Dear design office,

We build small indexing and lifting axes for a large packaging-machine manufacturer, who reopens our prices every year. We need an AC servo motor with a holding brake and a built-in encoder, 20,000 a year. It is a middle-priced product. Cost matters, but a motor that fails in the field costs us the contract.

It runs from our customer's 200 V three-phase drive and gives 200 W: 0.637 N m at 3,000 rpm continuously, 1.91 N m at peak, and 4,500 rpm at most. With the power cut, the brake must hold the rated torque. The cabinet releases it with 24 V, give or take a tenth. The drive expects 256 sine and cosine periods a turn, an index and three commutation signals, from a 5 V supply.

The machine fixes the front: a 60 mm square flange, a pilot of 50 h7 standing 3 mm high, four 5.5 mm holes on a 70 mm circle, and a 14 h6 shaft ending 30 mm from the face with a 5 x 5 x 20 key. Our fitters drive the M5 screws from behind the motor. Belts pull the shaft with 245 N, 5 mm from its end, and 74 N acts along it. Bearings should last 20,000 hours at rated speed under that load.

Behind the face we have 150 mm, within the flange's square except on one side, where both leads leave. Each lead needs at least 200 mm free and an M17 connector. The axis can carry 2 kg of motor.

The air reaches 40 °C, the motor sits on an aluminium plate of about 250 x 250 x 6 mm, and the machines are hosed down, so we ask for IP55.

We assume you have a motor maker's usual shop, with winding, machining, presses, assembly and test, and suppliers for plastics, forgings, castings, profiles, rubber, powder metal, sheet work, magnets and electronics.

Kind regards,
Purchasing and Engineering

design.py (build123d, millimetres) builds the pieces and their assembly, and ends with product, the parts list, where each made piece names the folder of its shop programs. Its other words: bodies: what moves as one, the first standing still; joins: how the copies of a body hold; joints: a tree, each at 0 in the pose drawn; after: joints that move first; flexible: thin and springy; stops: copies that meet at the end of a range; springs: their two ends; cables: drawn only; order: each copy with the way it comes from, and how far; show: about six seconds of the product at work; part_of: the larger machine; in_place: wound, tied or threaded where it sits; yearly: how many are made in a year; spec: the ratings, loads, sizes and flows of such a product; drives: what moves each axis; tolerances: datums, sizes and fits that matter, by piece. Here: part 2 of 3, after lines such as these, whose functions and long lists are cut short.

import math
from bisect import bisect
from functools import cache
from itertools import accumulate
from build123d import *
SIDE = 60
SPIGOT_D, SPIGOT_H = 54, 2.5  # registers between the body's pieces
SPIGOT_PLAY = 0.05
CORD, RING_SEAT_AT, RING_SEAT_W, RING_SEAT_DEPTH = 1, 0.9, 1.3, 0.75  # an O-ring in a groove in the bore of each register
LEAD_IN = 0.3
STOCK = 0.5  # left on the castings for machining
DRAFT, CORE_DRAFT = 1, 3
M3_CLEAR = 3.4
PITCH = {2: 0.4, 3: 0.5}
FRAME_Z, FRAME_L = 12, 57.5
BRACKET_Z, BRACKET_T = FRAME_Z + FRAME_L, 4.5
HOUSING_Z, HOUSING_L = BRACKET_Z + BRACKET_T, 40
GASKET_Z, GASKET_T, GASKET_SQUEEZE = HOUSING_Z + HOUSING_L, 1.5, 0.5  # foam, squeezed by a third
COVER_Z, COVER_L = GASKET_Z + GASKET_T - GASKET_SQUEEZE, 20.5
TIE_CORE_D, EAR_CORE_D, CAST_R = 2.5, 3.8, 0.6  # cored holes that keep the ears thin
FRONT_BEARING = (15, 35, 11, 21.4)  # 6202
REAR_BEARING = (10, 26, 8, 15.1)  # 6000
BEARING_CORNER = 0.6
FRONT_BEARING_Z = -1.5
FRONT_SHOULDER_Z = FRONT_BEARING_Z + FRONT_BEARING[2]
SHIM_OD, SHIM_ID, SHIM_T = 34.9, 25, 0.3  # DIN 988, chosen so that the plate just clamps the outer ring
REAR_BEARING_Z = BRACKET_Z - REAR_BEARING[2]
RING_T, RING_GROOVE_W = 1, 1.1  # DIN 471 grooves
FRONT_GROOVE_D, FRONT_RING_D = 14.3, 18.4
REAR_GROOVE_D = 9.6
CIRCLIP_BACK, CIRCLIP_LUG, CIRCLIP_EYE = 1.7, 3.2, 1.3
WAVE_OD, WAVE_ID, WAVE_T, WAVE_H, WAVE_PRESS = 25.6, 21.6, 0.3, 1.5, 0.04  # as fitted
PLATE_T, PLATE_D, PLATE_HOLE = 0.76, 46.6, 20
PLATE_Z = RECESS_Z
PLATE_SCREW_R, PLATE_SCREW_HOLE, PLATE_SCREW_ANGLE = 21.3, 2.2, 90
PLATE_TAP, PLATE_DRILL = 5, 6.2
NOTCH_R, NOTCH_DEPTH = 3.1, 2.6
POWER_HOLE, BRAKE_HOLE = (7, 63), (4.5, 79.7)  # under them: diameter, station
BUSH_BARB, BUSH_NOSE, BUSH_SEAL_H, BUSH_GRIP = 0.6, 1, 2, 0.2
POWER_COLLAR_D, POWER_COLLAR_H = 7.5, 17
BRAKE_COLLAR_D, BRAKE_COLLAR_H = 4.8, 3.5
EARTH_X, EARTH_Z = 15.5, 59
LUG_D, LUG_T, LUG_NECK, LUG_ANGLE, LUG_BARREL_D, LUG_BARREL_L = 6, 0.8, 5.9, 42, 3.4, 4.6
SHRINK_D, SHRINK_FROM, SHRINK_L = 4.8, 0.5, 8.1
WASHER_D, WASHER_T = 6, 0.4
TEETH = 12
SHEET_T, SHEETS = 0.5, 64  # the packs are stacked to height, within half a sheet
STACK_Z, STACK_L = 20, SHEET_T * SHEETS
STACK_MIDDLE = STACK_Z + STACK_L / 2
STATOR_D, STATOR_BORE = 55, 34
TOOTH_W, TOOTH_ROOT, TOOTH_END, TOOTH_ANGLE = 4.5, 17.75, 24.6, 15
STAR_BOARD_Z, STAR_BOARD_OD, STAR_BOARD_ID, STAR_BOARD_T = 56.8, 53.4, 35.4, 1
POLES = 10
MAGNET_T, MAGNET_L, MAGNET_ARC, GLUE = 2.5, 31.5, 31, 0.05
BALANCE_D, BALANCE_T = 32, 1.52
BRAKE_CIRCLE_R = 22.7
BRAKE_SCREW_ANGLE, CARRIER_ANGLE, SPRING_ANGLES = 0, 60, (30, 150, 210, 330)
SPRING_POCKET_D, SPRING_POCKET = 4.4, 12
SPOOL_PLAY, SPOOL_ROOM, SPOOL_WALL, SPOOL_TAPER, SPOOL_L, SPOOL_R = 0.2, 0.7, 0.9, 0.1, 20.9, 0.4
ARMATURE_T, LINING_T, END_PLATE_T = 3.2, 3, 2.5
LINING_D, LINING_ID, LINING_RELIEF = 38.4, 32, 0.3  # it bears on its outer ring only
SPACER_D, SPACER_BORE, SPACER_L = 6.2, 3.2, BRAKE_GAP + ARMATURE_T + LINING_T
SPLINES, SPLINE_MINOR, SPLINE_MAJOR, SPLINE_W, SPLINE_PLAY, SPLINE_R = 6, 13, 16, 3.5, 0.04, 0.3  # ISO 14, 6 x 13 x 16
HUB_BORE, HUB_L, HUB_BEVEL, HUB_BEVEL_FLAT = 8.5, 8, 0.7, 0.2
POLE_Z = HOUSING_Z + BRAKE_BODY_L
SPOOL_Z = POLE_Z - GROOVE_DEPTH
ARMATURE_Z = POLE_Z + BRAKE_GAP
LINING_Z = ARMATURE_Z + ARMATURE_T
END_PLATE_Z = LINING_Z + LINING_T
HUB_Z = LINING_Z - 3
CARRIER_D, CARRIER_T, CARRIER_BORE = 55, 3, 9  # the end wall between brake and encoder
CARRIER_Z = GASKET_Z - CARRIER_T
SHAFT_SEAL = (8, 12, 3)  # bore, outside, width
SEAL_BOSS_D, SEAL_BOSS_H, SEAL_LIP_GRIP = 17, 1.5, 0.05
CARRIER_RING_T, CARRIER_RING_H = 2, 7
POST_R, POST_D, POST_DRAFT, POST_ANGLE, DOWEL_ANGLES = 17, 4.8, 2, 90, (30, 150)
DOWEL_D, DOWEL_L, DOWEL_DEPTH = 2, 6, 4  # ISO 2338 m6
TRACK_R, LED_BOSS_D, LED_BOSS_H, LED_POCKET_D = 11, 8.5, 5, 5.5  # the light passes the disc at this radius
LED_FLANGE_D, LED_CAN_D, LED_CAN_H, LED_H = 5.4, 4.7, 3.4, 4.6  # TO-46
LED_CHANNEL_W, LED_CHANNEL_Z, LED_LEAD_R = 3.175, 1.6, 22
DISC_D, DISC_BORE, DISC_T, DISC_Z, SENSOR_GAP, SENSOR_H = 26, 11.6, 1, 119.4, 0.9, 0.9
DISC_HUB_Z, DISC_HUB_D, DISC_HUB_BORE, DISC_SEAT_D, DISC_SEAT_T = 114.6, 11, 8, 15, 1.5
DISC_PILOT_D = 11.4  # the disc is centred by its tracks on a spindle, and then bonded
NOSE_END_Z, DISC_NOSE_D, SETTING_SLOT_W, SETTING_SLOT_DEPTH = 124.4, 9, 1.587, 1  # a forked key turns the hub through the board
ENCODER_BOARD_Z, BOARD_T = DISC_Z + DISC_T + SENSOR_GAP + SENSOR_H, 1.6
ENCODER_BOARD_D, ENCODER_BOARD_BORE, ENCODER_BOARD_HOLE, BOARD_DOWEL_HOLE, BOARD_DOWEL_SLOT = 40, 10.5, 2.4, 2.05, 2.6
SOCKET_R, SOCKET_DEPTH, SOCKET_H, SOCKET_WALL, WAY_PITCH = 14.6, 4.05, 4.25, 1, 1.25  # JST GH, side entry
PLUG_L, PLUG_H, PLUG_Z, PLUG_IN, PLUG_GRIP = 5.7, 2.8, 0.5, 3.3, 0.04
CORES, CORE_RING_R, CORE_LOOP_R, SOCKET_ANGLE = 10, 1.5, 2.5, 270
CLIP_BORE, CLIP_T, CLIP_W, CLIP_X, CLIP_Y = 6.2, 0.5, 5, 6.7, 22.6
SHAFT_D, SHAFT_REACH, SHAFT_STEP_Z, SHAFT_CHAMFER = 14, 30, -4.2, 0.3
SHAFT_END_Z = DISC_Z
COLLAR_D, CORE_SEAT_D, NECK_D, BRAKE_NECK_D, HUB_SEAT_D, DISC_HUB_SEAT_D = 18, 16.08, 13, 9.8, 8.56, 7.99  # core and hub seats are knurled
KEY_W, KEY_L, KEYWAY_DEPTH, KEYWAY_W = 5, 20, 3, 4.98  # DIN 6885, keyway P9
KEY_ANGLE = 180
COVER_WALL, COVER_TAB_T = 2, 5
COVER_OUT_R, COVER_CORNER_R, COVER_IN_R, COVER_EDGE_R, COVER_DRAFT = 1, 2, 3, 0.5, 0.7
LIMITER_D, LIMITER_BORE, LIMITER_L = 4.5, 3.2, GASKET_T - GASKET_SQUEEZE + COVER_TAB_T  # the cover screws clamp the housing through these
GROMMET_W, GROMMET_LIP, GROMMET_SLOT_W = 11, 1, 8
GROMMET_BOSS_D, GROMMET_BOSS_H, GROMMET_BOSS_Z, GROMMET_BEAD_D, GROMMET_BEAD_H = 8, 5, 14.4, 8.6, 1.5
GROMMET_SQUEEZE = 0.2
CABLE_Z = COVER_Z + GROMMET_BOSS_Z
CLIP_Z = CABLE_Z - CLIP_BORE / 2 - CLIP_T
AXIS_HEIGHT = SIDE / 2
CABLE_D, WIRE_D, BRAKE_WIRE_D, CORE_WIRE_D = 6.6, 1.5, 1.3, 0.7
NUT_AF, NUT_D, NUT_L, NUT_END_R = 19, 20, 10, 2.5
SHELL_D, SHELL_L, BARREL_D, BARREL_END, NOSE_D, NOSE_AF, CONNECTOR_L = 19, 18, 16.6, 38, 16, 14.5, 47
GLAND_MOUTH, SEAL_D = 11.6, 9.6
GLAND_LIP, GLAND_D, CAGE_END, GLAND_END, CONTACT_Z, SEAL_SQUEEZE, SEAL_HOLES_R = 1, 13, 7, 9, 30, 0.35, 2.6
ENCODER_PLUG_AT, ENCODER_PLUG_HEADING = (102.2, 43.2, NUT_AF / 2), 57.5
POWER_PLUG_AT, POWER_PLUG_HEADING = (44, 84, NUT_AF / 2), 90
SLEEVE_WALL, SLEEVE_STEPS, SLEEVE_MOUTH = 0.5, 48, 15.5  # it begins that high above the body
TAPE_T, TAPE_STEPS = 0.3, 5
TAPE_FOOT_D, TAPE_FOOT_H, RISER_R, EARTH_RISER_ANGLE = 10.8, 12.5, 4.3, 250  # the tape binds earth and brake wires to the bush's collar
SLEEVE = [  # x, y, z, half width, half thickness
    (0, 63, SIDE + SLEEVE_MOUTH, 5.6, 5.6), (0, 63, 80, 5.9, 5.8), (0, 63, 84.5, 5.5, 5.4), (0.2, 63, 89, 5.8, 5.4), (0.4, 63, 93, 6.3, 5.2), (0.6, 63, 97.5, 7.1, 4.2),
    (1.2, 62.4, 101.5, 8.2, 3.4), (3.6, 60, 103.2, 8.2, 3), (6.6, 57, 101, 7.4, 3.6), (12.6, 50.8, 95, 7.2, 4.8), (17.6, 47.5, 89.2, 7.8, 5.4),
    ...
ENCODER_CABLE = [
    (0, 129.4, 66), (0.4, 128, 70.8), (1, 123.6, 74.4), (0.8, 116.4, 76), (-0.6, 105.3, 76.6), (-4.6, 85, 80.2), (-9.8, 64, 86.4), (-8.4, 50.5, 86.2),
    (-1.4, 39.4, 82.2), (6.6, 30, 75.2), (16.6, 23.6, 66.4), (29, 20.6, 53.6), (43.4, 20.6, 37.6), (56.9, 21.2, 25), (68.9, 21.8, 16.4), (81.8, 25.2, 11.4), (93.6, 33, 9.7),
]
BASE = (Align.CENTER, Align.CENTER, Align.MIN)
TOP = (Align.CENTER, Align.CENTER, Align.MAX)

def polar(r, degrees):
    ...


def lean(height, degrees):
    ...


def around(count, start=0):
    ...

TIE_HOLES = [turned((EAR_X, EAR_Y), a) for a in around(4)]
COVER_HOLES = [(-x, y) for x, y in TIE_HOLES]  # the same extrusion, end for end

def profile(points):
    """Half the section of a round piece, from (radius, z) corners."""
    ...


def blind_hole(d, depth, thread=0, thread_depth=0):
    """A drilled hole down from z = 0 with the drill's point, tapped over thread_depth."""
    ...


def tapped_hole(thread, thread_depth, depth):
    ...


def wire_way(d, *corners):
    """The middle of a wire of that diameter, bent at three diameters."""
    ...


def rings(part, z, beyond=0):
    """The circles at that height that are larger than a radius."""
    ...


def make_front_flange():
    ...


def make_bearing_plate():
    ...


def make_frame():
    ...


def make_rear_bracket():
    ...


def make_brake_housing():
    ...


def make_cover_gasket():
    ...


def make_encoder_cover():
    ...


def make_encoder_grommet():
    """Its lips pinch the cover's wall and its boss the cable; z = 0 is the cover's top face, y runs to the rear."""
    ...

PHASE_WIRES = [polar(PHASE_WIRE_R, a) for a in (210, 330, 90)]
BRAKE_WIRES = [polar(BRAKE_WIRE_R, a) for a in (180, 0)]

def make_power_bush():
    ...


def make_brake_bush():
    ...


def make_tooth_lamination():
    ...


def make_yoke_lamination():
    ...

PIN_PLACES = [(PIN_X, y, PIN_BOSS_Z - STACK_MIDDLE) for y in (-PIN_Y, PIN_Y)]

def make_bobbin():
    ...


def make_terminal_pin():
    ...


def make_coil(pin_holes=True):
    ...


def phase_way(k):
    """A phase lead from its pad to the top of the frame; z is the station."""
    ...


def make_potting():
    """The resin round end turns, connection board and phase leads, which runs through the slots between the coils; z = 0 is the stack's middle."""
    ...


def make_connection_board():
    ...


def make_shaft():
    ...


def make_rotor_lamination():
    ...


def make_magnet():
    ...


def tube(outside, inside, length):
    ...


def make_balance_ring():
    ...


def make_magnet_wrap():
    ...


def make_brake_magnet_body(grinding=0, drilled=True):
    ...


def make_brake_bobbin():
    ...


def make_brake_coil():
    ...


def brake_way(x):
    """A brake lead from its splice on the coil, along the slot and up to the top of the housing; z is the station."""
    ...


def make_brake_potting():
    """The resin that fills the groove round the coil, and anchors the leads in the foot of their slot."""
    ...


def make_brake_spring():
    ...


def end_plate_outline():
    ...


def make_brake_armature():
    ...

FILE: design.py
def make_brake_end_plate():
    with BuildPart() as plate:
        extrude(end_plate_outline(), amount=END_PLATE_T)
        with PolarLocations(BRAKE_CIRCLE_R, 3, BRAKE_SCREW_ANGLE):
            Hole(M3_CLEAR / 2)
    return plate.part


def make_brake_spacer():
    return tube(SPACER_D, SPACER_BORE, SPACER_L)


def spline_outline(play=0, z=0):
    with BuildSketch(Plane.XY.offset(z)) as sketch:
        with PolarLocations(0, SPLINES // 2, 0, 180):
            Rectangle(2 * SPLINE_MAJOR, SPLINE_W + 2 * play)
        Circle(SPLINE_MAJOR / 2 + play, mode=Mode.INTERSECT)
        Circle(SPLINE_MINOR / 2 + play)
        fillet(sketch.vertices(), SPLINE_R)
    return sketch.sketch


def make_friction_disc(facing=0, broaching=0):
    middle = Plane.XY.offset(LINING_T / 2)
    with BuildPart() as disc:
        with BuildSketch(middle):
            Circle(LINING_D / 2)
        extrude(amount=LINING_T / 2 + facing, both=True, taper=DRAFT)
        with BuildSketch(Plane.XY.offset(LINING_T - LINING_RELIEF)):
            Circle(LINING_ID / 2 - LINING_RELIEF)
        relief = extrude(amount=LINING_T / 2, taper=-45, mode=Mode.SUBTRACT)
        mirror(relief, middle, mode=Mode.SUBTRACT)
        extrude(spline_outline(SPLINE_PLAY - broaching), amount=LINING_T, mode=Mode.SUBTRACT)
    return disc.part


def make_brake_hub(reaming=0):
    root, tip = SPLINE_MINOR / 2 + HUB_BEVEL_FLAT, SPLINE_MAJOR / 2 - HUB_BEVEL_FLAT
    with BuildPart() as hub:
        extrude(spline_outline(), amount=HUB_L)
        # The splines' ends are bevelled, to lead the friction disc on
        bevel = revolve(profile([(root, 0), (SPLINE_MAJOR, 0), (SPLINE_MAJOR, HUB_BEVEL), (tip, HUB_BEVEL)]), Axis.Z, mode=Mode.SUBTRACT)
        mirror(bevel, Plane.XY.offset(HUB_L / 2), mode=Mode.SUBTRACT)
        Hole(HUB_BORE / 2 - reaming)
    return hub.part


# ================================================================ Encoder

BOARD_POSTS = [polar(POST_R, a) for a in around(3, POST_ANGLE)]
DOWEL_POSTS = [polar(POST_R, a) for a in DOWEL_ANGLES]
CLIP_POST = (-CLIP_X, CLIP_Y)
POST_H, CLIP_POST_H = ENCODER_BOARD_Z - CARRIER_Z, CLIP_Z - CARRIER_Z


def post(d, height):
    """A cast boss with its root fillet, on the carrier's rear face."""
    root = d / 2 + lean(height - CARRIER_T, POST_DRAFT)
    with BuildPart() as boss:
        revolve(profile([(0, CARRIER_T / 2), (root + 2 * CAST_R, CARRIER_T / 2), (root + 2 * CAST_R, CARRIER_T), (root, CARRIER_T), (d / 2, height), (0, height)]), Axis.Z)
        fillet(rings(boss, CARRIER_T).sort_by(SortBy.RADIUS)[0], CAST_R)
    return boss.part


@cache
def encoder_carrier_casting():
    rim, boss, seat, bore = CARRIER_D / 2 + STOCK, SEAL_BOSS_D / 2, SHAFT_SEAL[1] / 2 - STOCK, CARRIER_BORE / 2 - STOCK
    front, floor, half = -SEAL_BOSS_H - STOCK, SHAFT_SEAL[2] - SEAL_BOSS_H - STOCK, CARRIER_RING_T / 2
    slope = lean(CARRIER_RING_H - CARRIER_T, CORE_DRAFT)
    with BuildPart() as casting:
        # Wall, with the seal's boss in front and a ring behind that ties the posts together
        revolve(profile([
            (seat + 0.1, front), (boss, front), (boss + 0.1, -STOCK), (rim, -STOCK), (rim - 0.1, CARRIER_T), (POST_R + half + slope, CARRIER_T), (POST_R + half, CARRIER_RING_H),
            (POST_R - half, CARRIER_RING_H), (POST_R - half - slope, CARRIER_T), (bore + 0.1, CARRIER_T), (bore - 0.1, floor), (seat - 0.1, floor)]), Axis.Z)
        fillet([ring for ring in rings(casting, CARRIER_T, boss) + rings(casting, -STOCK) if ring.radius < rim - 1], CAST_R)
        for places, d, height in ((BOARD_POSTS + DOWEL_POSTS, POST_D, POST_H + STOCK), ([CLIP_POST], POST_D, CLIP_POST_H + STOCK), ([(TRACK_R, 0)], LED_BOSS_D, LED_BOSS_H)):
            with Locations(*places):
                add(post(d, height))
    return casting.part


def make_encoder_carrier():
    far, rim, seat, floor = SIDE, (CARRIER_D - SPIGOT_PLAY) / 2, SHAFT_SEAL[1] / 2, SHAFT_SEAL[2] - SEAL_BOSS_H
    boss = SEAL_BOSS_D / 2 - LEAD_IN
    with BuildPart() as carrier:
        add(encoder_carrier_casting())
        # Turned from the front: register, face, boss and the seal's seat
        revolve(profile([
            (0, -far), (far, -far), (far, CARRIER_T), (rim, CARRIER_T), (rim, LEAD_IN), (rim - LEAD_IN, 0), (boss, 0), (boss, -SEAL_BOSS_H), (seat + LEAD_IN, -SEAL_BOSS_H),
            (seat, LEAD_IN - SEAL_BOSS_H), (seat, floor), (CARRIER_BORE / 2, floor), (CARRIER_BORE / 2, CARRIER_T), (0, CARRIER_T)]), Axis.Z, mode=Mode.SUBTRACT)
        # The posts are faced, and tapped or reamed
        for places, height, hole in ((BOARD_POSTS, POST_H, tapped_hole(2, PLATE_TAP, PLATE_DRILL)), ([CLIP_POST], CLIP_POST_H, tapped_hole(2, PLATE_TAP, PLATE_DRILL)),
                                     (DOWEL_POSTS, POST_H, blind_hole(DOWEL_D, DOWEL_DEPTH + 1))):
            with Locations(*[(*p, height) for p in places]):
                Cylinder(POST_D / 2 + STOCK, STOCK, align=BASE, mode=Mode.SUBTRACT)
                add(hole, mode=Mode.SUBTRACT)
        # Pocket for the light source, and the channel for its leads
        with Locations((TRACK_R, 0, CARRIER_T)):
            Cylinder(LED_POCKET_D / 2, LED_BOSS_H, align=BASE, mode=Mode.SUBTRACT)
        with BuildSketch(Plane.XY.offset(LED_CHANNEL_Z)), Locations(((TRACK_R + LED_LEAD_R) / 2, 0)):
            SlotCenterToCenter(LED_LEAD_R - TRACK_R, LED_CHANNEL_W)
        extrude(amount=CARRIER_RING_H, mode=Mode.SUBTRACT)
        with PolarLocations(BRAKE_CIRCLE_R, 3, CARRIER_ANGLE):
            Hole(M3_CLEAR / 2)
    return carrier.part


def make_shaft_seal():
    """A steel-backed rubber ring, whose lip points at the brake."""
    outside, lip, width = SHAFT_SEAL[1] / 2, DISC_HUB_SEAT_D / 2 - SEAL_LIP_GRIP, SHAFT_SEAL[2]
    with BuildPart() as seal:
        revolve(profile([
            (outside - 0.7, 0), (outside + SEAL_LIP_GRIP, 0), (outside + SEAL_LIP_GRIP, width), (lip + 0.6, width), (lip, 1), (lip, 0.6), (lip + 0.5, 0.6),
            (lip + 1, width - 0.8), (outside - 0.7, width - 0.8)]), Axis.Z)
    return seal.part


def make_dowel():
    with BuildPart() as dowel:
        Cylinder(DOWEL_D / 2, DOWEL_L, align=BASE)
        chamfer(dowel.edges().filter_by(GeomType.CIRCLE), DOWEL_D / 10)
    return dowel.part


def make_light_source():
    can = LED_CAN_D / 2
    with BuildPart() as led:
        with BuildSketch(Plane.XZ):
            with BuildLine():
                Polyline((0, LED_H), (0, 0), (LED_FLANGE_D / 2, 0), (LED_FLANGE_D / 2, 0.3), (can, 0.3), (can, LED_CAN_H), (can - 0.3, LED_CAN_H))
                TangentArc((0, LED_H), (can - 0.3, LED_CAN_H), tangent=(1, 0))
            make_face()
        revolve(axis=Axis.Z)
    return led.part


def make_encoder_hub():
    socket, seat, end = SHAFT_END_Z - DISC_HUB_Z, DISC_Z - DISC_HUB_Z, NOSE_END_Z - DISC_HUB_Z
    pilot, nose, top = DISC_PILOT_D / 2, DISC_NOSE_D / 2, seat + DISC_T
    with BuildPart() as hub:
        revolve(profile([
            (DISC_HUB_BORE / 2 + LEAD_IN, 0), (DISC_HUB_D / 2, 0), (DISC_HUB_D / 2, seat - DISC_SEAT_T), (DISC_SEAT_D / 2, seat - DISC_SEAT_T), (DISC_SEAT_D / 2, seat),
            (pilot, seat), (pilot, top - LEAD_IN), (pilot - LEAD_IN, top), (nose, top), (nose, end - LEAD_IN), (nose - LEAD_IN, end), (M3_CLEAR / 2, end),
            (M3_CLEAR / 2, socket), (DISC_HUB_BORE / 2, socket), (DISC_HUB_BORE / 2, LEAD_IN)]), Axis.Z)
        with Locations((0, 0, end)):
            Box(DISC_SEAT_D, SETTING_SLOT_W, SETTING_SLOT_DEPTH, align=TOP, mode=Mode.SUBTRACT)
    return hub.part


def make_code_disc():
    return tube(DISC_D, DISC_BORE, DISC_T)


def make_encoder_board():
    with BuildPart() as board:
        with BuildSketch():
            Circle(ENCODER_BOARD_D / 2)
            Circle(ENCODER_BOARD_BORE / 2, mode=Mode.SUBTRACT)
            with Locations(*BOARD_POSTS):
                Circle(ENCODER_BOARD_HOLE / 2, mode=Mode.SUBTRACT)
            # A hole on the dowel next to the sensor, and a slot on the other
            with Locations(DOWEL_POSTS[0]):
                Circle(BOARD_DOWEL_HOLE / 2, mode=Mode.SUBTRACT)
            with Locations(DOWEL_POSTS[1]):
                SlotOverall(BOARD_DOWEL_SLOT, BOARD_DOWEL_HOLE, mode=Mode.SUBTRACT)
        extrude(amount=BOARD_T)
    return board.part


def plug_body(ways, more=0):
    """A plug with its key, where it sits in its socket; x is the way out."""
    width = (ways + 1) * WAY_PITCH
    with BuildPart() as plug, Locations((SOCKET_DEPTH / 2 - PLUG_IN, 0, PLUG_Z + PLUG_H / 2)):
        Box(PLUG_L, width + more, PLUG_H + more, align=(Align.MIN, Align.CENTER, Align.CENTER))
        with Locations((0, width / 4, PLUG_H / 2)):
            Box(PLUG_L, WAY_PITCH / 2, WAY_PITCH / 2, align=(Align.MIN, Align.CENTER, Align.CENTER))
    return plug.part


def board_socket(ways):
    with BuildPart() as socket:
        Box(SOCKET_DEPTH, (ways + 1) * WAY_PITCH + 2 * SOCKET_WALL, SOCKET_H, align=BASE)
        add(plug_body(ways), mode=Mode.SUBTRACT)
    return socket.part


PLUG_END, PLUG_AXIS = SOCKET_DEPTH / 2 - PLUG_IN + PLUG_L, PLUG_Z + PLUG_H / 2


def board_plug(ways):
    with BuildPart() as plug:
        add(plug_body(ways, PLUG_GRIP))
        with Locations((PLUG_END, 0, PLUG_AXIS)), GridLocations(0, WAY_PITCH, 1, ways):
            Box(WAY_PITCH, CORE_WIRE_D, CORE_WIRE_D, align=(Align.MAX, Align.CENTER, Align.CENTER), mode=Mode.SUBTRACT)
    return plug.part


def make_board_socket():
    return board_socket(CORES)


def make_board_plug():
    return board_plug(CORES)


def make_light_socket():
    return board_socket(2)


def make_light_plug():
    return board_plug(2)


def make_cable_clip():
    """A P-clip, drawn tight on the jacket; z is the cable's axis."""
    outside = CLIP_BORE / 2 + CLIP_T
    with BuildPart() as clip:
        with BuildSketch():
            Circle(outside)
            with Locations((0, -outside)):
                Rectangle(CLIP_X + CLIP_W / 2, 2 * CLIP_T, align=Align.MIN)
            Circle(CLIP_BORE / 2, mode=Mode.SUBTRACT)
        extrude(amount=CLIP_W / 2, both=True)
        with Locations(Plane.XZ), Locations((CLIP_X, 0)):
            Hole(PLATE_SCREW_HOLE / 2)
    return clip.part


# ================================================================ Standard parts

def race(bore, outside, width, shoulder, play):
    """The path of the balls, where they dip into the inner ring."""
    ball = 0.29 * (outside - bore)
    with BuildPart() as path, Locations((0, 0, width / 2)):
        Torus(shoulder / 2 + 0.35 * ball, ball / 2 + play)
    return path.part


def inner_ring(bore, outside, width, shoulder):
    with BuildPart() as ring:
        add(tube(shoulder, bore, width))
        add(race(bore, outside, width, shoulder, 0.02), mode=Mode.SUBTRACT)
    return ring.part


def outer_ring(bore, outside, width, shoulder):
    """With its balls, and the seals whose lips run on the inner ring."""
    lip, face = shoulder / 2 + 0.01, outside / 2 - (outside - bore) / 8
    with BuildPart() as ring:
        revolve(profile([(lip, 0.3), (face, 0.3), (face, 0), (outside / 2, 0), (outside / 2, width), (face, width), (face, width - 0.3), (lip, width - 0.3)]), Axis.Z)
        fillet(ring.edges().filter_by(GeomType.CIRCLE).group_by(SortBy.RADIUS)[-1], BEARING_CORNER)
        add(race(bore, outside, width, shoulder, 0))
    return ring.part


def make_front_bearing_inner():
    return inner_ring(*FRONT_BEARING)


def make_front_bearing_outer():
    return outer_ring(*FRONT_BEARING)


def make_rear_bearing_inner():
    return inner_ring(*REAR_BEARING)


def make_rear_bearing_outer():
    return outer_ring(*REAR_BEARING)


def make_bearing_shim():
    return tube(SHIM_OD, SHIM_ID, SHIM_T)


def make_front_retaining_ring():
    with BuildPart() as ring:
        add(tube(FRONT_RING_D, FRONT_GROOVE_D, RING_T))
        Box(FRONT_RING_D, FRONT_GROOVE_D / 8, RING_T, align=(Align.MIN, Align.CENTER, Align.MIN), mode=Mode.SUBTRACT)
    return ring.part


def circlip(groove):
    """DIN 471: widest at its back, with two lugs for the pliers."""
    gap = groove / 8
    with BuildPart() as ring:
        with BuildSketch():
            with Locations((-CIRCLIP_BACK / 4, 0)):
                Circle(groove / 2 + 0.75 * CIRCLIP_BACK)
            RectangleRounded(groove / 2 + CIRCLIP_LUG, gap + 4 * CIRCLIP_EYE, CIRCLIP_EYE, align=(Align.MIN, Align.CENTER))
            Circle(groove / 2, mode=Mode.SUBTRACT)
            Rectangle(groove, gap, align=(Align.MIN, Align.CENTER), mode=Mode.SUBTRACT)
            with Locations(((groove + CIRCLIP_LUG) / 2, 0)), GridLocations(0, gap + 2 * CIRCLIP_EYE, 1, 2):
                Circle(CIRCLIP_EYE / 2, mode=Mode.SUBTRACT)
        extrude(amount=RING_T)
    return ring.part


def make_rear_retaining_ring():
    return circlip(REAR_GROOVE_D)


def make_wave_washer():
    """Three waves, whose crests press on bearing and bracket."""
    reach = (WAVE_H - WAVE_T) / 2 + WAVE_PRESS
    with BuildPart() as washer:
        for start in around(6):
            for a in (start + 10 * k for k in range(7)):
                with BuildSketch(Plane.XZ.rotated((0, 0, a))):
                    with Locations(((WAVE_OD + WAVE_ID) / 4, WAVE_H / 2 + reach * math.cos(math.radians(3 * a)))):
                        Rectangle((WAVE_OD - WAVE_ID) / 2, WAVE_T)
            loft()
    return washer.part


def o_ring(bore):
    with BuildPart() as ring:
        Torus((bore + RING_SEAT_DEPTH) / 2, CORD / 2)
    return ring.part


def make_register_o_ring():
    return o_ring(SPIGOT_D)


def make_bracket_o_ring():
    return o_ring(STATOR_D)


def make_output_key():
    with BuildPart() as key:
        Box(KEY_W, KEY_W, KEY_L, align=(Align.MIN, Align.CENTER, Align.MIN))
        chamfer(key.edges().filter_by(Axis.Z), 0.25)
    return key.part


PAN_HEADS = {2: (4, 1.6), 3: (5.6, 2.4)}  # ISO 7045: across, high


def pan_screw(d, length):
    across, high = PAN_HEADS[d]
    with BuildPart() as screw:
        with BuildSketch(Plane.XZ):
            with BuildLine():
                Polyline((across / 2, 0.45 * high), (across / 2, 0), (d / 2, 0), (d / 2, 0.12 * d - length), (0.38 * d, -length), (0, -length), (0, high), (0.24 * across, high))
                RadiusArc((0.24 * across, high), (across / 2, 0.45 * high), 0.34 * across)
            make_face()
        revolve(axis=Axis.Z)
        for plane in (Plane.XZ, Plane.YZ):  # cross recess
            with BuildSketch(plane):
                Polygon((-0.27 * across, high), (-0.08 * across, 0.35 * high), (0.08 * across, 0.35 * high), (0.27 * across, high), align=None)
            extrude(amount=0.06 * across, both=True, mode=Mode.SUBTRACT)
    return screw.part


def cap_screw(length):
    """ISO 4762 M3."""
    with BuildPart() as screw:
        revolve(profile([(0, -length), (1.15, -length), (1.5, 0.35 - length), (1.5, 0), (2.75, 0), (2.75, 2.7), (2.5, 3), (0, 3)]), Axis.Z)
        with BuildSketch(Plane.XY.offset(3)):
            RegularPolygon(1.25, 6, major_radius=False)
        extrude(amount=-1.6, mode=Mode.SUBTRACT)
    return screw.part


SCREWS = {  # thread, length
    "Plate screw": (2, 5), "Tie screw": (3, 65), "Cover screw": (3, 50), "Carrier screw": (3, 45), "Earth screw": (3, 5),
    "Board screw": (2, 5), "Clip screw": (2, 5), "Brake screw": (3, 40), "Encoder screw": (3, 10),
}


def make_plate_screw():
    return pan_screw(*SCREWS["Plate screw"])


def make_tie_screw():
    return pan_screw(*SCREWS["Tie screw"])


def make_cover_screw():
    return cap_screw(SCREWS["Cover screw"][1])


def make_carrier_screw():
    return cap_screw(SCREWS["Carrier screw"][1])


def make_earth_screw():
    return pan_screw(*SCREWS["Earth screw"])


def make_board_screw():
    return pan_screw(*SCREWS["Board screw"])


def make_clip_screw():
    return pan_screw(*SCREWS["Clip screw"])


def make_brake_screw():
    return pan_screw(*SCREWS["Brake screw"])


def make_encoder_screw():
    return cap_screw(SCREWS["Encoder screw"][1])


def make_compression_limiter():
    return tube(LIMITER_D, LIMITER_BORE, LIMITER_L)


def make_earth_washer():
    return tube(WASHER_D, 3.2, WASHER_T)


# ================================================================ Leads

LUG_BARREL = Plane((LUG_NECK, 0, 0), (0, 1, 0), (polar(1, LUG_ANGLE)[0], 0, polar(1, LUG_ANGLE)[1])) * Pos(0, LUG_BARREL_D / 2)


def make_earth_terminal():
    """A ring terminal, bent up at its neck."""
    with BuildPart() as lug:
        with BuildSketch():
            Circle(LUG_D / 2)
            Rectangle(LUG_NECK, LUG_BARREL_D - 1, align=(Align.MIN, Align.CENTER))
            Circle(3.2 / 2, mode=Mode.SUBTRACT)
        extrude(amount=LUG_T)
        with Locations(LUG_BARREL):
            Cylinder(LUG_BARREL_D / 2, LUG_BARREL_L, align=BASE)
            Cylinder(WIRE_D / 2, LUG_BARREL_L, align=BASE, mode=Mode.SUBTRACT)
    return lug.part


def make_shrink_sleeve():
    with BuildPart() as sleeve:
        grip = LUG_BARREL_L - SHRINK_FROM
        revolve(profile([
            (LUG_BARREL_D / 2, 0), (LUG_BARREL_D / 2 + 0.3, 0), (SHRINK_D / 2, 1), (SHRINK_D / 2, grip + 1), (SHRINK_D / 2 - 0.5, SHRINK_L), (WIRE_D / 2 + 0.4, SHRINK_L), (LUG_BARREL_D / 2, grip)]), Axis.Z)
    return sleeve.part


@cache
def sleeve_sections():
    """(plane, half width, half thickness) at even steps along the power lead; each plane's x lies along the sleeve's width."""
    points = [Vector(row[:3]) for row in SLEEVE]
    path = Edge.make_spline(points, [Vector(0, 0, 1), Vector(*polar(1, POWER_PLUG_HEADING))])
    run = [0, *accumulate((b - a).length for a, b in zip(points, points[1:]))]
    sections, wide = [], Vector(1, 1, 0)
    for k in range(SLEEVE_STEPS + 1):
        share = k / SLEEVE_STEPS
        row = min(bisect(run, share * run[-1]), len(run) - 1)
        part = (share * run[-1] - run[row - 1]) / (run[row] - run[row - 1])
        ahead = path.tangent_at(share)
        wide = (wide - ahead * wide.dot(ahead)).normalized()
        sections.append((Plane(path.position_at(share), wide, ahead), *(a + (b - a) * part for a, b in zip(SLEEVE[row - 1][3:], SLEEVE[row][3:]))))
    return sections


def lofted_tube(sections, outside, inside):
    """Follows the power lead, its two faces that far outside the sleeve's skin."""
    with BuildPart() as hose:
        for more, mode in ((outside, Mode.ADD), (inside, Mode.SUBTRACT)):
            for plane, wide, thick in sections:
                with BuildSketch(plane):
                    with BuildLine():
                        for start in (0, 180):
                            EllipticalCenterArc((0, 0), wide + more, thick + more, start, arc_size=180)
                    make_face()
            loft(mode=mode)
    return hose.part


def make_lead_sleeve():
    return lofted_tube(sleeve_sections(), 0, -SLEEVE_WALL)


EARTH_RISER, BRAKE_RISERS = polar(RISER_R, EARTH_RISER_ANGLE), [(x, RISER_R) for x, _ in BRAKE_WIRES]

def make_sleeve_tape():
    """Wound over the sleeve's foot and on down onto the bush's collar, which closes the sleeve's mouth."""
    collar = [(POWER_COLLAR_D / 2 - lean(z, DRAFT) + GLUE, z) for z in (SLEEVE_MOUTH, TAPE_FOOT_H)]
    top = SLEEVE[0][3] + TAPE_T
    with BuildPart() as foot:
        revolve(profile([*collar, (TAPE_FOOT_D / 2, TAPE_FOOT_H), (top, SLEEVE_MOUTH)]), Axis.Z)
        for places, d in (([EARTH_RISER], WIRE_D), (BRAKE_RISERS, BRAKE_WIRE_D)):
            with Locations(*places):
                Cylinder(d / 2, SLEEVE_MOUTH, align=BASE, mode=Mode.SUBTRACT)
    with BuildPart() as tape:
        add(lofted_tube(sleeve_sections()[:TAPE_STEPS + 1], TAPE_T + GLUE, GLUE))
        with Locations((0, POWER_HOLE[1], SIDE)):
            add(foot.part)
    return tape.part


def connector(contacts, pin_d):
    """An M17 cable coupler with its gland nut; the cable enters at z = 0."""
    nose, shell, barrel = NOSE_D / 2, SHELL_D / 2, BARREL_D / 2
    with BuildPart() as plug:
        with BuildSketch():
            RegularPolygon(NUT_AF / 2, 6, major_radius=False)
        extrude(amount=NUT_L)
        with BuildPart(mode=Mode.INTERSECT) as nut:
            revolve(profile([(0, 0), (NUT_D / 2, 0), (NUT_D / 2, NUT_L - 1), (NUT_D / 2 - 1, NUT_L), (0, NUT_L)]), Axis.Z)
            fillet(rings(nut, 0), NUT_END_R)
        revolve(profile([
            (0, NUT_L), (barrel, NUT_L), (barrel, NUT_L + 1), (shell - 0.3, NUT_L + 1), (shell - 0.3, SHELL_L), (barrel, SHELL_L + 2.5), (barrel, BARREL_END), (nose - 1, BARREL_END + 0.5),
            (nose - 1, BARREL_END + 2.5), (nose, BARREL_END + 2.5), (nose, CONNECTOR_L - 1), (nose - 1, CONNECTOR_L), (0, CONNECTOR_L)]), Axis.Z)
        with Locations((0, 0, NUT_L + 3)), PolarLocations(shell + 0.6, 2, 130):  # spanner flats
            Box(4, NUT_D, 4.5, align=BASE, mode=Mode.SUBTRACT)
        with Locations((0, 0, BARREL_END + 1)), PolarLocations(NOSE_AF / 2 + 1, 6):
            Box(2, NOSE_D, CONNECTOR_L, align=BASE, mode=Mode.SUBTRACT)
        # Gland, crimp room and mating face
        mouth, gland = GLAND_MOUTH / 2, GLAND_D / 2
        revolve(profile([(0, 0), (mouth + LEAD_IN, 0), (mouth, LEAD_IN), (mouth, GLAND_LIP), (gland, GLAND_LIP), (gland, GLAND_END), (SEAL_D / 2, GLAND_END), (SEAL_D / 2, CONTACT_Z), (0, CONTACT_Z)]),
                Axis.Z, mode=Mode.SUBTRACT)
        with Locations((0, 0, BARREL_END)):
            Cylinder(nose - 2, CONNECTOR_L, align=BASE, mode=Mode.SUBTRACT)
            with PolarLocations(nose / 2, contacts):
                Cylinder(pin_d / 2, 6, align=BASE)
            with Locations((0, nose - 2)):  # key
                Box(1.5, 1.5, 8, align=BASE)
    return plug.part


def make_encoder_connector():
    return connector(12, 0.6)


def make_power_connector():
    return connector(6, 1)


def make_gland_cage():
    """The ring of fingers that the nut closes on the seal."""
    with BuildPart() as cage:
        mouth, gland = GLAND_MOUTH / 2, GLAND_D / 2
        revolve(profile([(SEAL_D / 2, LEAD_IN), (mouth, LEAD_IN), (mouth, GLAND_LIP), (gland, GLAND_LIP), (gland, CAGE_END), (SEAL_D / 2, CAGE_END)]), Axis.Z)
        with PolarLocations(mouth, 12):
            Box(GLAND_D - SEAL_D, 0.4, CAGE_END / 2, align=BASE, mode=Mode.SUBTRACT)
    return cage.part


def gland_seal(holes):
    """holes: the place and the diameter of each hole, a little smaller than the cable or wire that it grips."""
    front, rear = CAGE_END - SEAL_SQUEEZE, GLAND_END + SEAL_SQUEEZE
    with BuildPart() as seal:
        revolve(profile([(0, LEAD_IN), (SEAL_D / 2, LEAD_IN), (SEAL_D / 2, front), (GLAND_D / 2, front), (GLAND_D / 2, rear), (0, rear)]), Axis.Z)
        for place, d in holes:
            with Locations(place):
                Hole(d / 2)
    return seal.part


def make_encoder_connector_seal():
    return gland_seal([((0, 0), CABLE_D - 2 * GROMMET_SQUEEZE)])


POWER_WIRES = [(polar(SEAL_HOLES_R, a), d) for a, d in zip((180, 120, 240, 60, 300, 0), [WIRE_D] * 4 + [BRAKE_WIRE_D] * 2)]  # earth, U, V, W and the brake's two


def make_power_connector_seal():
    return gland_seal([(place, d - BUSH_GRIP) for place, d in POWER_WIRES])


# ================================================================ Places

MOTOR = Location((0, 0, AXIS_HEIGHT), (-90, 0, 180))
FLIP = Rot(180, 0, 0)


def at(station, angle=0, radius=0):
    return MOTOR * Pos(0, 0, station) * Rot(0, 0, angle) * Pos(radius, 0, 0)


def on_top(station, x=0, height=0):
    return Pos(x, station, SIDE + height)


def lying(point, heading):
    return Location(Plane(point, (*polar(1, heading + 90), 0), (*polar(1, heading), 0)))


SHEET_STATIONS = [STACK_Z + SHEET_T * k for k in range(SHEETS)]
TOOTH_ANGLES, POLE_ANGLES = around(TEETH, TOOTH_ANGLE), around(POLES)
BRAKE_SCREW_ANGLES, RING_MIDDLE = around(3, BRAKE_SCREW_ANGLE), RING_SEAT_AT + RING_SEAT_W / 2
GROMMET_PLACE = on_top(COVER_Z) * Rot(-COVER_DRAFT, 0, 0)
EARTH_PLACE = on_top(EARTH_Z, -EARTH_X) * Rot(0, 0, -6)
SHRINK_PLACE = EARTH_PLACE * Location(LUG_BARREL) * Pos(0, 0, SHRINK_FROM)
SOCKET_PLACE, LIGHT_SOCKET_PLACE = (at(ENCODER_BOARD_Z + BOARD_T, a, SOCKET_R) for a in (SOCKET_ANGLE, 0))
CLIP_PLACE = Pos(0, CABLE_Z, AXIS_HEIGHT + CLIP_Y)
ENCODER_PLUG_PLACE = lying(ENCODER_PLUG_AT, ENCODER_PLUG_HEADING)
POWER_PLUG_PLACE = lying(POWER_PLUG_AT, POWER_PLUG_HEADING)

if __name__ == "__main__":
    tooth_sheet, yoke_sheet, rotor_sheet = make_tooth_lamination(), make_yoke_lamination(), make_rotor_lamination()
    bobbin, coil, magnet, spring, spacer = make_bobbin(), make_coil(), make_magnet(), make_brake_spring(), make_brake_spacer()
    balance_ring, gland_cage, register_ring = make_balance_ring(), make_gland_cage(), make_register_o_ring()
    plate_screw, tie_screw, cover_screw, board_screw = make_plate_screw(), make_tie_screw(), make_cover_screw(), make_board_screw()
    brake_screw, carrier_screw, limiter, pin, dowel = make_brake_screw(), make_carrier_screw(), make_compression_limiter(), make_terminal_pin(), make_dowel()
    assembly = Compound(children=[
        at(0) * make_front_flange(),  # Front flange-1
        at(PLATE_Z) * make_bearing_plate(),  # Bearing plate-1
        *[at(PLATE_Z - PLATE_T, a, PLATE_SCREW_R) * FLIP * plate_screw for a in around(3, PLATE_SCREW_ANGLE)],  # Plate screw, thread lock
        at(FRAME_Z) * make_frame(),  # Frame-1
        at(BRACKET_Z) * make_rear_bracket(),  # Rear bracket-1
        *[at(HOUSING_Z - NOTCH_DEPTH) * Pos(*p) * tie_screw for p in TIE_HOLES],  # Tie screw
        at(HOUSING_Z) * make_brake_housing(),  # Brake housing-1
        *[at(z + RING_MIDDLE) * register_ring for z in (FRAME_Z, HOUSING_Z)],  # Register O-ring
        at(BRACKET_Z - RING_MIDDLE) * make_bracket_o_ring(),  # Bracket O-ring-1
        at(GASKET_Z) * make_cover_gasket(),  # Cover gasket-1
        at(COVER_Z) * make_encoder_cover(),  # Encoder cover-1
        *[at(GASKET_Z) * Pos(*p) * limiter for p in COVER_HOLES],  # Compression limiter
        *[at(COVER_Z + COVER_TAB_T) * Pos(*p) * cover_screw for p in COVER_HOLES],  # Cover screw
        GROMMET_PLACE * make_encoder_grommet(),  # Encoder grommet-1
        CLIP_PLACE * make_cable_clip(),  # Cable clip-1
        at(CLIP_Z + 2 * CLIP_T) * Pos(*CLIP_POST) * make_clip_screw(),  # Clip screw, thread lock-1
        on_top(POWER_HOLE[1]) * make_power_bush(),  # Power bush-1
        on_top(BRAKE_HOLE[1]) * make_brake_bush(),  # Brake bush-1
        *[at(z) * tooth_sheet for z in SHEET_STATIONS],  # Stator tooth lamination
        *[at(z) * yoke_sheet for z in SHEET_STATIONS],  # Stator yoke lamination
        *[at(STACK_MIDDLE, a) * bobbin for a in TOOTH_ANGLES],  # Stator bobbin
        *[at(STACK_MIDDLE, a) * Pos(*p) * pin for a in TOOTH_ANGLES for p in PIN_PLACES],  # Terminal pin
        *[at(STACK_MIDDLE, a) * coil for a in TOOTH_ANGLES],  # Stator coil
        at(STAR_BOARD_Z) * make_connection_board(),  # Connection board-1
        at(STACK_MIDDLE) * make_potting(),  # Stator potting-1
        at(0, KEY_ANGLE) * make_shaft(),  # Shaft-1
        at(-SHAFT_REACH, KEY_ANGLE, SHAFT_D / 2 - KEYWAY_DEPTH) * make_output_key(),  # Output key-1
        *[at(z) * rotor_sheet for z in SHEET_STATIONS],  # Rotor lamination
        *[at(STACK_Z, a) * magnet for a in POLE_ANGLES],  # Rotor magnet
        *[at(z) * balance_ring for z in (STACK_Z - BALANCE_T, STACK_Z + STACK_L)],  # Balance ring
        at(STACK_Z) * make_magnet_wrap(),  # Magnet wrap-1
        at(FRONT_SHOULDER_Z) * make_bearing_shim(),  # Bearing shim-1
        at(FRONT_BEARING_Z) * make_front_bearing_inner(),  # Front bearing inner-1
        at(FRONT_BEARING_Z) * make_front_bearing_outer(),  # Front bearing outer-1
        at(FRONT_BEARING_Z - RING_T, KEY_ANGLE + 45) * make_front_retaining_ring(),  # Front retaining ring-1
        at(REAR_BEARING_Z) * make_rear_bearing_inner(),  # Rear bearing inner-1
        at(REAR_BEARING_Z) * make_rear_bearing_outer(),  # Rear bearing outer-1
        at(BRACKET_Z) * make_rear_retaining_ring(),  # Rear retaining ring-1
        at(BRACKET_Z) * make_wave_washer(),  # Wave washer-1
        at(HOUSING_Z) * make_brake_magnet_body(),  # Brake magnet body-1
        at(SPOOL_Z) * make_brake_bobbin(),  # Brake bobbin-1
        at(SPOOL_Z + SPOOL_WALL) * make_brake_coil(),  # Brake coil-1
        at(SPOOL_Z) * make_brake_potting(),  # Brake potting-1
        *[at(POLE_Z - SPRING_POCKET, a, BRAKE_CIRCLE_R) * spring for a in SPRING_ANGLES],  # Brake spring
        *[at(POLE_Z, a, BRAKE_CIRCLE_R) * spacer for a in BRAKE_SCREW_ANGLES],  # Brake spacer
        at(ARMATURE_Z) * make_brake_armature(),  # Brake armature-1
        at(LINING_Z, KEY_ANGLE) * make_friction_disc(),  # Friction disc-1
        at(END_PLATE_Z) * make_brake_end_plate(),  # Brake end plate-1
        *[at(END_PLATE_Z + END_PLATE_T, a, BRAKE_CIRCLE_R) * brake_screw for a in BRAKE_SCREW_ANGLES],  # Brake screw, thread lock
        at(HUB_Z, KEY_ANGLE) * make_brake_hub(),  # Brake hub-1
        at(CARRIER_Z) * make_encoder_carrier(),  # Encoder carrier-1
        at(CARRIER_Z - SEAL_BOSS_H) * make_shaft_seal(),  # Shaft seal-1
        *[at(ENCODER_BOARD_Z - DOWEL_DEPTH, a, POST_R) * dowel for a in DOWEL_ANGLES],  # Board dowel
        at(CARRIER_Z + CARRIER_T, 0, TRACK_R) * make_light_source(),  # Encoder light-1
        *[at(CARRIER_Z + CARRIER_T, a, BRAKE_CIRCLE_R) * carrier_screw for a in around(3, CARRIER_ANGLE)],  # Carrier screw, thread lock
        at(DISC_HUB_Z) * make_encoder_hub(),  # Encoder hub-1
        at(DISC_Z) * make_code_disc(),  # Encoder disc-1
        at(NOSE_END_Z) * make_encoder_screw(),  # Encoder screw, thread lock-1
        at(ENCODER_BOARD_Z) * make_encoder_board(),  # Encoder board-1
        *[at(ENCODER_BOARD_Z + BOARD_T) * Pos(*p) * board_screw for p in BOARD_POSTS],  # Board screw, thread lock
        SOCKET_PLACE * make_board_socket(),  # Board socket-1
        SOCKET_PLACE * make_board_plug(),  # Board plug-1
        LIGHT_SOCKET_PLACE * make_light_socket(),  # Light socket-1
        LIGHT_SOCKET_PLACE * make_light_plug(),  # Light plug-1
        EARTH_PLACE * make_earth_terminal(),  # Earth terminal-1
        EARTH_PLACE * Pos(0, 0, LUG_T) * make_earth_washer(),  # Earth washer-1
        EARTH_PLACE * Pos(0, 0, LUG_T + WASHER_T) * make_earth_screw(),  # Earth screw-1
        SHRINK_PLACE * make_shrink_sleeve(),  # Shrink sleeve-1
        Location() * make_lead_sleeve(),  # Lead sleeve-1
        Location() * make_sleeve_tape(),  # Sleeve tape-1
        ENCODER_PLUG_PLACE * make_encoder_connector(),  # Encoder connector-1
        ENCODER_PLUG_PLACE * gland_cage,  # Encoder connector cage-1
        ENCODER_PLUG_PLACE * make_encoder_connector_seal(),  # Encoder connector seal-1
        POWER_PLUG_PLACE * make_power_connector(),  # Power connector-1
        POWER_PLUG_PLACE * gland_cage,  # Power connector cage-1
        POWER_PLUG_PLACE * make_power_connector_seal(),  # Power connector seal-1
    ])


# ================================================================ Product

REARWARD, FORWARD, UP = [0, 1, 0], [0, -1, 0], [0, 0, 1]


def spot(place, x=0, y=0, z=0):
    return [round(v, 3) for v in (place * Pos(x, y, z)).position]


def way(place, x=0, y=0, z=1):
    return [round(v, 4) for v in ((place * Pos(x, y, z)).position - place.position).normalized()]


def copies(piece, count):
    return [f"{piece}-{k + 1}" for k in range(count)]


def put(names, side=REARWARD, travel=60):
    return {"put": [names] if isinstance(names, str) else names, "from": side, "travel": travel}


def lead(d, finish, *points):
    return {"d": d, "finish": finish, "through": [["frame", list(point), list(heading)] for point, heading in points]}


def pack(name, sheets):
    """Sheets that are stacked on a keyed mandrel and baked into one block."""
    return {"group": name, "steps": [put(sheet, travel=5) for sheet in sheets]}


def following(path):
    """Points and headings along a wire's way in the motor."""
    wire = MOTOR * path
    stops = [(edge, share) for edge in wire.order_edges() for share in (0, 0.5)]
    return [([round(v, 3) for v in edge.position_at(share)], [round(v, 4) for v in edge.tangent_at(share)]) for edge, share in (*stops, (stops[-1][0], 1))]


def through_sleeve(k):
    """That wire's way in the sleeve, where the six lie side by side, and on through its hole in the seal to its contact."""
    across, ((x, y), _) = (k - (len(POWER_WIRES) - 1) / 2) * (WIRE_D + 0.1), POWER_WIRES[k]
    inside = [(spot(Location(plane), across), way(Location(plane))) for plane, *_ in sleeve_sections()[2:-3]]
    return [*inside, *[(spot(POWER_PLUG_PLACE, x, y, z), way(POWER_PLUG_PLACE)) for z in (-3, GLAND_END, CONTACT_Z)]]


def riser(place):
    x, y = place
    return [(spot(on_top(POWER_HOLE[1] + y, x, height)), UP) for height in (TAPE_FOOT_H, SLEEVE_MOUTH)]


def phase_lead(k, finish):
    x, y = PHASE_WIRES[k]
    return lead(WIRE_D, finish, *following(phase_way(k)), (spot(on_top(POWER_HOLE[1] + y, x, POWER_COLLAR_H)), UP), *through_sleeve(k + 1))


def brake_lead(k):
    x, station = BRAKE_WIRES[k][0], BRAKE_HOLE[1]
    return lead(BRAKE_WIRE_D, "black plastic", *following(brake_way(-x)), (spot(on_top(station, x, BRAKE_COLLAR_H + 0.5)), UP),
                (spot(on_top(station - 4.5, x, 8.4)), FORWARD), (spot(on_top(station - 8, x, 8.4)), FORWARD), *riser(BRAKE_RISERS[k]), *through_sleeve(k + 4))


def encoder_core(k, finish):
    """From the plug, in a loop back over it, to the end of the jacket in the clip."""
    across, top = (k - (CORES - 1) / 2) * WAY_PITCH, PLUG_AXIS + 2 * CORE_LOOP_R
    x, y = polar(CORE_RING_R, 180 + (-1) ** k * (k // 2 + 0.5) * 360 / CORES)
    outward = way(SOCKET_PLACE, 1, 0, 0)
    return lead(CORE_WIRE_D, finish, *[(spot(SOCKET_PLACE, out, across, PLUG_AXIS), outward) for out in (PLUG_END - WAY_PITCH, PLUG_END + 0.5)],
                (spot(SOCKET_PLACE, PLUG_END + 0.5 + CORE_LOOP_R, across, PLUG_AXIS + CORE_LOOP_R), REARWARD),
                *[(spot(SOCKET_PLACE, out, across, top), UP) for out in (PLUG_END + 0.5, -SOCKET_R)], (spot(CLIP_PLACE, x, y, -CLIP_W), UP))


def light_lead(side, finish):
    y, low, high = side * WAY_PITCH / 2, CARRIER_Z + CARRIER_T - CORE_WIRE_D / 2, ENCODER_BOARD_Z + BOARD_T + PLUG_AXIS
    return lead(CORE_WIRE_D, finish, *following(wire_way(CORE_WIRE_D, (TRACK_R, y, low), (LED_LEAD_R, y, low), (LED_LEAD_R, y, high), (SOCKET_R + PLUG_END - WAY_PITCH, y, high))))


def encoder_cable():
    start = [(spot(CLIP_PLACE, z=z), UP) for z in (-CLIP_W, CLIP_W / 2)] + [(spot(GROMMET_PLACE, 0, GROMMET_BOSS_Z, GROMMET_LIP), UP)]
    end = [(spot(ENCODER_PLUG_PLACE, z=z), way(ENCODER_PLUG_PLACE)) for z in (0, CONTACT_Z)]
    line = [Vector(p) for p in (start[-1][0], *ENCODER_CABLE, end[0][0])]
    free = [(p, [round(v, 3) for v in ((p - a).normalized() + (b - p).normalized()).normalized()]) for a, p, b in zip(line, line[1:], line[2:])]
    return lead(CABLE_D, "#2b2b2d rubber", *start, *free, *end)


def made(folder, material, finish):
    return {"folder": folder, "material": material, "finish": finish}


def bought(name, material, finish, grams):
    return {"bought": name, "material": material, "finish": finish, "grams": grams}


def fit(d, z, size, position=None):
    return {"at": [-d / 2, 0, z], "size": size, "ra": 0.8, **({"position": position} if position else {})}


def level(x, z, band, y=0):
    return {"at": [x, y, z], "place": band}


def controlled(datums, *features):
    return {"general": "ISO 2768-mK", "datums": [[x, 0, z] for x, z in datums], "features": list(features)}


def screw(standard, piece, finish="zinc steel"):
    return {"bought": "{}{}x{}".format(standard, *SCREWS[piece]), "finish": finish}


def long_screw(piece, finish, grams):
    d, length = SCREWS[piece]
    return {**bought(f"pan head screw JIS B 1111 M{d}x{length}, class 8.8", "bolt steel 23MnB4", finish, grams),
            "threads": [{"male": True, "d": d, "pitch": PITCH[d], "from": [0, 0, 20 - length], "to": [0, 0, -length]}]}


TOOTH_SHEETS, YOKE_SHEETS, ROTOR_SHEETS = (copies(f"{kind} lamination", SHEETS) for kind in ("Stator tooth", "Stator yoke", "Rotor"))
BOBBINS, COILS, MAGNETS = copies("Stator bobbin", TEETH), copies("Stator coil", TEETH), copies("Rotor magnet", POLES)
BRAKE_SPRINGS, BALANCE_RINGS = copies("Brake spring", len(SPRING_ANGLES)), copies("Balance ring", 2)
PINS, DOWELS = copies("Terminal pin", 2 * TEETH), copies("Board dowel", 2)
REGISTER_Z = (LEAD_IN + RING_SEAT_AT) / 2  # the land that centres a spigot
LAMINATE, RESIN = "electrical steel M400-50A", "PBT-GF30 V0"
POWER_CONNECTOR = "M17 power cable connector, 6 pins, 630 V 14 A, with six-hole seal"
ENCODER_CONNECTOR = "M17 signal cable connector, 12 pins, IP67 when mated, for 6.6 mm cable"
CORE_COLOURS = ["green", "yellow", "orange", "brown", "red", "black", "blue", "white", "grey", "#7040a0"]

product = {
    "name": "AC servo motor 200 W, 60 mm flange, with holding brake",
    "yearly": 20000,
    "pieces": {
        "Front flange": made("front_flange", "aluminium A380", "aluminium"),
        "Bearing plate": made("bearing_plate", "steel DC01", "#d2c2b0 zinc steel"),
        "Frame": made("frame", "aluminium 6063-T6", "aluminium"),
        "Rear bracket": made("rear_bracket", "aluminium A380", "aluminium"),
        "Brake housing": made("brake_housing", "aluminium 6063-T6", "aluminium"),
        "Register O-ring": {"bought": f"ORING {SPIGOT_D}x{CORD}", "material": "rubber NBR"},
        "Bracket O-ring": {"bought": f"ORING {STATOR_D}x{CORD}", "material": "rubber NBR"},
        "Cover gasket": made("cover_gasket", "foam", "black rubber"),  # closed-cell EPDM foam
        "Compression limiter": bought("steel spacer sleeve 4.5 x 3.2 x 6, zinc plated", "mild steel S235", "zinc steel", 0.4),
        "Encoder cover": made("encoder_cover", RESIN, "#2f6cd8 plastic"),
        "Encoder grommet": made("encoder_grommet", "rubber NBR", "black rubber"),
        "Power bush": made("power_bush", "rubber NBR", "black rubber"),
        "Brake bush": made("brake_bush", "rubber NBR", "black rubber"),
        "Stator tooth lamination": made("tooth_lamination", LAMINATE, "steel"),
        "Stator yoke lamination": made("yoke_lamination", LAMINATE, "steel"),
        "Stator bobbin": made("bobbin", RESIN, "#ece4cc plastic"),
        # Coils, wrap and pottings are wound and poured by the maker; only their wire, tape and resin are bought
        "Stator coil": bought("enamelled copper wire 0.29 grade 2, 90 turns, class F winding 200 V 1.1 A", "copper", "copper", 4.8),
        "Terminal pin": bought("bobbin terminal pin 0.8 x 5.4, barbed foot, tinned", "phosphor bronze", "tin", 0.03),
        "Connection board": made("connection_board", "FR4", "green plastic"),
        "Stator potting": bought("epoxy potting resin, class F", "epoxy resin", "clear", 19),
        "Shaft": made("shaft", "steel C45", "steel"),
        "Output key": bought("parallel key DIN 6885 B 5x5x20", "steel C45", "steel", 3.9),
        "Rotor lamination": made("rotor_lamination", LAMINATE, "steel"),
        "Balance ring": made("balance_ring", "brass C260", "brass"),
        "Rotor magnet": bought("NdFeB arc magnet N42SH, R16.3 x 2.5 x 31.5, nickel plated", "NdFeB", "nickel", 4.8),
        "Magnet wrap": bought("resin-bonded glass banding tape 0.2", "glass fibre", "#d9c98f plastic", 1.2),
        "Front bearing inner": {"bought": "BEARING 6202"},
        "Front bearing outer": {"bought": "BEARING 6202"},
        "Rear bearing inner": {"bought": "BEARING 6000"},
        "Rear bearing outer": {"bought": "BEARING 6000"},
        "Bearing shim": bought("shim ring DIN 988 25x35x0.3", "spring steel", "steel", 1.1),
        "Front retaining ring": {**bought("lugless retaining ring 15x1, for a DIN 471 groove", "spring steel", "steel", 0.8), "flexible": True},
        "Rear retaining ring": {**bought("retaining ring DIN 471 10x1", "spring steel", "blackened steel", 0.4), "flexible": True},
        "Wave washer": {**bought("wave spring washer for 26 mm bearings, 2.6 free, 40 N at 1.5", "spring steel", "blackened steel", 0.4), "flexible": True},
        "Brake magnet body": made("brake_magnet_body", "sintered steel", "blackened steel"),
        "Brake bobbin": made("brake_bobbin", RESIN, "#ece4cc plastic"),
        "Brake coil": bought("enamelled copper wire 0.212, 1620 turns, brake coil 24 V 7 W", "copper", "copper", 53),
        "Brake potting": bought("epoxy potting resin, class F", "epoxy resin", "clear", 2.8),
        "Brake spring": made("brake_spring", "spring steel", "steel"),
        "Brake spacer": made("brake_spacer", "sintered steel", "blackened steel"),
        "Brake armature": made("brake_armature", "mild steel S235", "nickel"),
        "Friction disc": made("friction_disc", "bakelite", "#4a3c30 plastic"),  # a fibre-filled phenolic brake lining
        "Brake end plate": made("brake_end_plate", "mild steel S235", "nickel"),
        "Brake hub": made("brake_hub", "sintered steel", "blackened steel"),
        "Encoder carrier": made("encoder_carrier", "aluminium A380", "aluminium"),
        "Shaft seal": bought("radial shaft seal G 8x12x3, steel backed, greased", "rubber FKM", "#4a3c30 rubber", 0.5),
        "Board dowel": {"bought": f"ISO2338 {DOWEL_D}x{DOWEL_L}"},
        "Encoder light": bought("infrared LED 850 nm with collimating lens, TO-46, 20 mA, 125 C", "mild steel S235", "nickel", 0.3),
        "Encoder hub": made("encoder_hub", "aluminium 6061-T6", "aluminium"),
        "Encoder disc": bought("glass code disc 26 x 11.6, 256 lines, index and commutation tracks for ten poles", "glass", "chrome", 1.1),
        "Encoder board": made("encoder_board", "FR4", "green plastic"),
        "Board socket": bought("JST GH header SM10B-GHS-TB, 10 ways, 105 C", "PA6", "#ece4cc plastic", 0.4),
        "Board plug": bought("JST GH plug GHR-10V-S, 10 ways, 105 C", "PA6", "white plastic", 0.3),
        "Light socket": bought("JST GH header SM02B-GHS-TB, 2 ways, 105 C", "PA6", "#ece4cc plastic", 0.1),
        "Light plug": bought("JST GH plug GHR-02V-S, 2 ways, 105 C", "PA6", "white plastic", 0.1),
        "Plate screw, thread lock": screw("ISO7045 M", "Plate screw"),
        "Tie screw": long_screw("Tie screw", "blackened steel", 4),
        "Cover screw": screw("ISO4762 M", "Cover screw"),
        "Carrier screw, thread lock": screw("ISO4762 M", "Carrier screw"),
        "Earth screw": screw("ISO7045 M", "Earth screw"),
        "Board screw, thread lock": screw("ISO7045 M", "Board screw"),
        "Clip screw, thread lock": screw("ISO7045 M", "Clip screw"),
        "Brake screw, thread lock": long_screw("Brake screw", "zinc steel", 2.6),
        "Encoder screw, thread lock": screw("ISO4762 M", "Encoder screw"),
        "Earth washer": bought("toothed lock washer DIN 6797 A 3.2", "spring steel", "zinc steel", 0.05),
        "Earth terminal": bought("crimp ring terminal M3, 0.5 mm2, tinned", "copper", "tin", 0.5),
        "Shrink sleeve": bought("heat-shrink tube 4.8, adhesive lined", "PVC", "black plastic", 0.1),
        "Cable clip": bought("steel P-clip cable clamp 6 x 5 x 0.5 for M2, zinc plated", "steel DC01", "zinc steel", 0.7),
        "Lead sleeve": {**bought("soft PVC sleeving 12 x 0.5, 230 long", "PVC", "#262628 plastic", 6), "flexible": True},
        "Sleeve tape": {**bought("PVC insulating tape 19 x 0.15, two layers", "PVC", "#1e1e20 plastic", 0.4), "flexible": True},
        "Encoder connector": bought(ENCODER_CONNECTOR, "brass C360", "#e2d8c8 nickel", 55),
        "Encoder connector cage": bought(ENCODER_CONNECTOR, "PA6", "black plastic", 0.4),
        "Encoder connector seal": bought(ENCODER_CONNECTOR, "rubber FKM", "#3f6a2c rubber", 1),
        "Power connector": bought(POWER_CONNECTOR, "brass C360", "#e2d8c8 nickel", 55),
        "Power connector cage": bought(POWER_CONNECTOR, "PA6", "black plastic", 0.4),
        "Power connector seal": bought(POWER_CONNECTOR, "rubber FKM", "#3f6a2c rubber", 1),
    },
    "bodies": {
        "frame": ["Frame-1"],
        "rotor": ["Shaft-1", "Output key-1", *ROTOR_SHEETS, *BALANCE_RINGS, *MAGNETS, "Magnet wrap-1", "Front bearing inner-1", "Rear bearing inner-1", "Front retaining ring-1",
                  "Rear retaining ring-1", "Brake hub-1", "Friction disc-1", "Encoder hub-1", "Encoder disc-1", "Encoder screw, thread lock-1"],
        "armature": ["Brake armature-1"],
    },
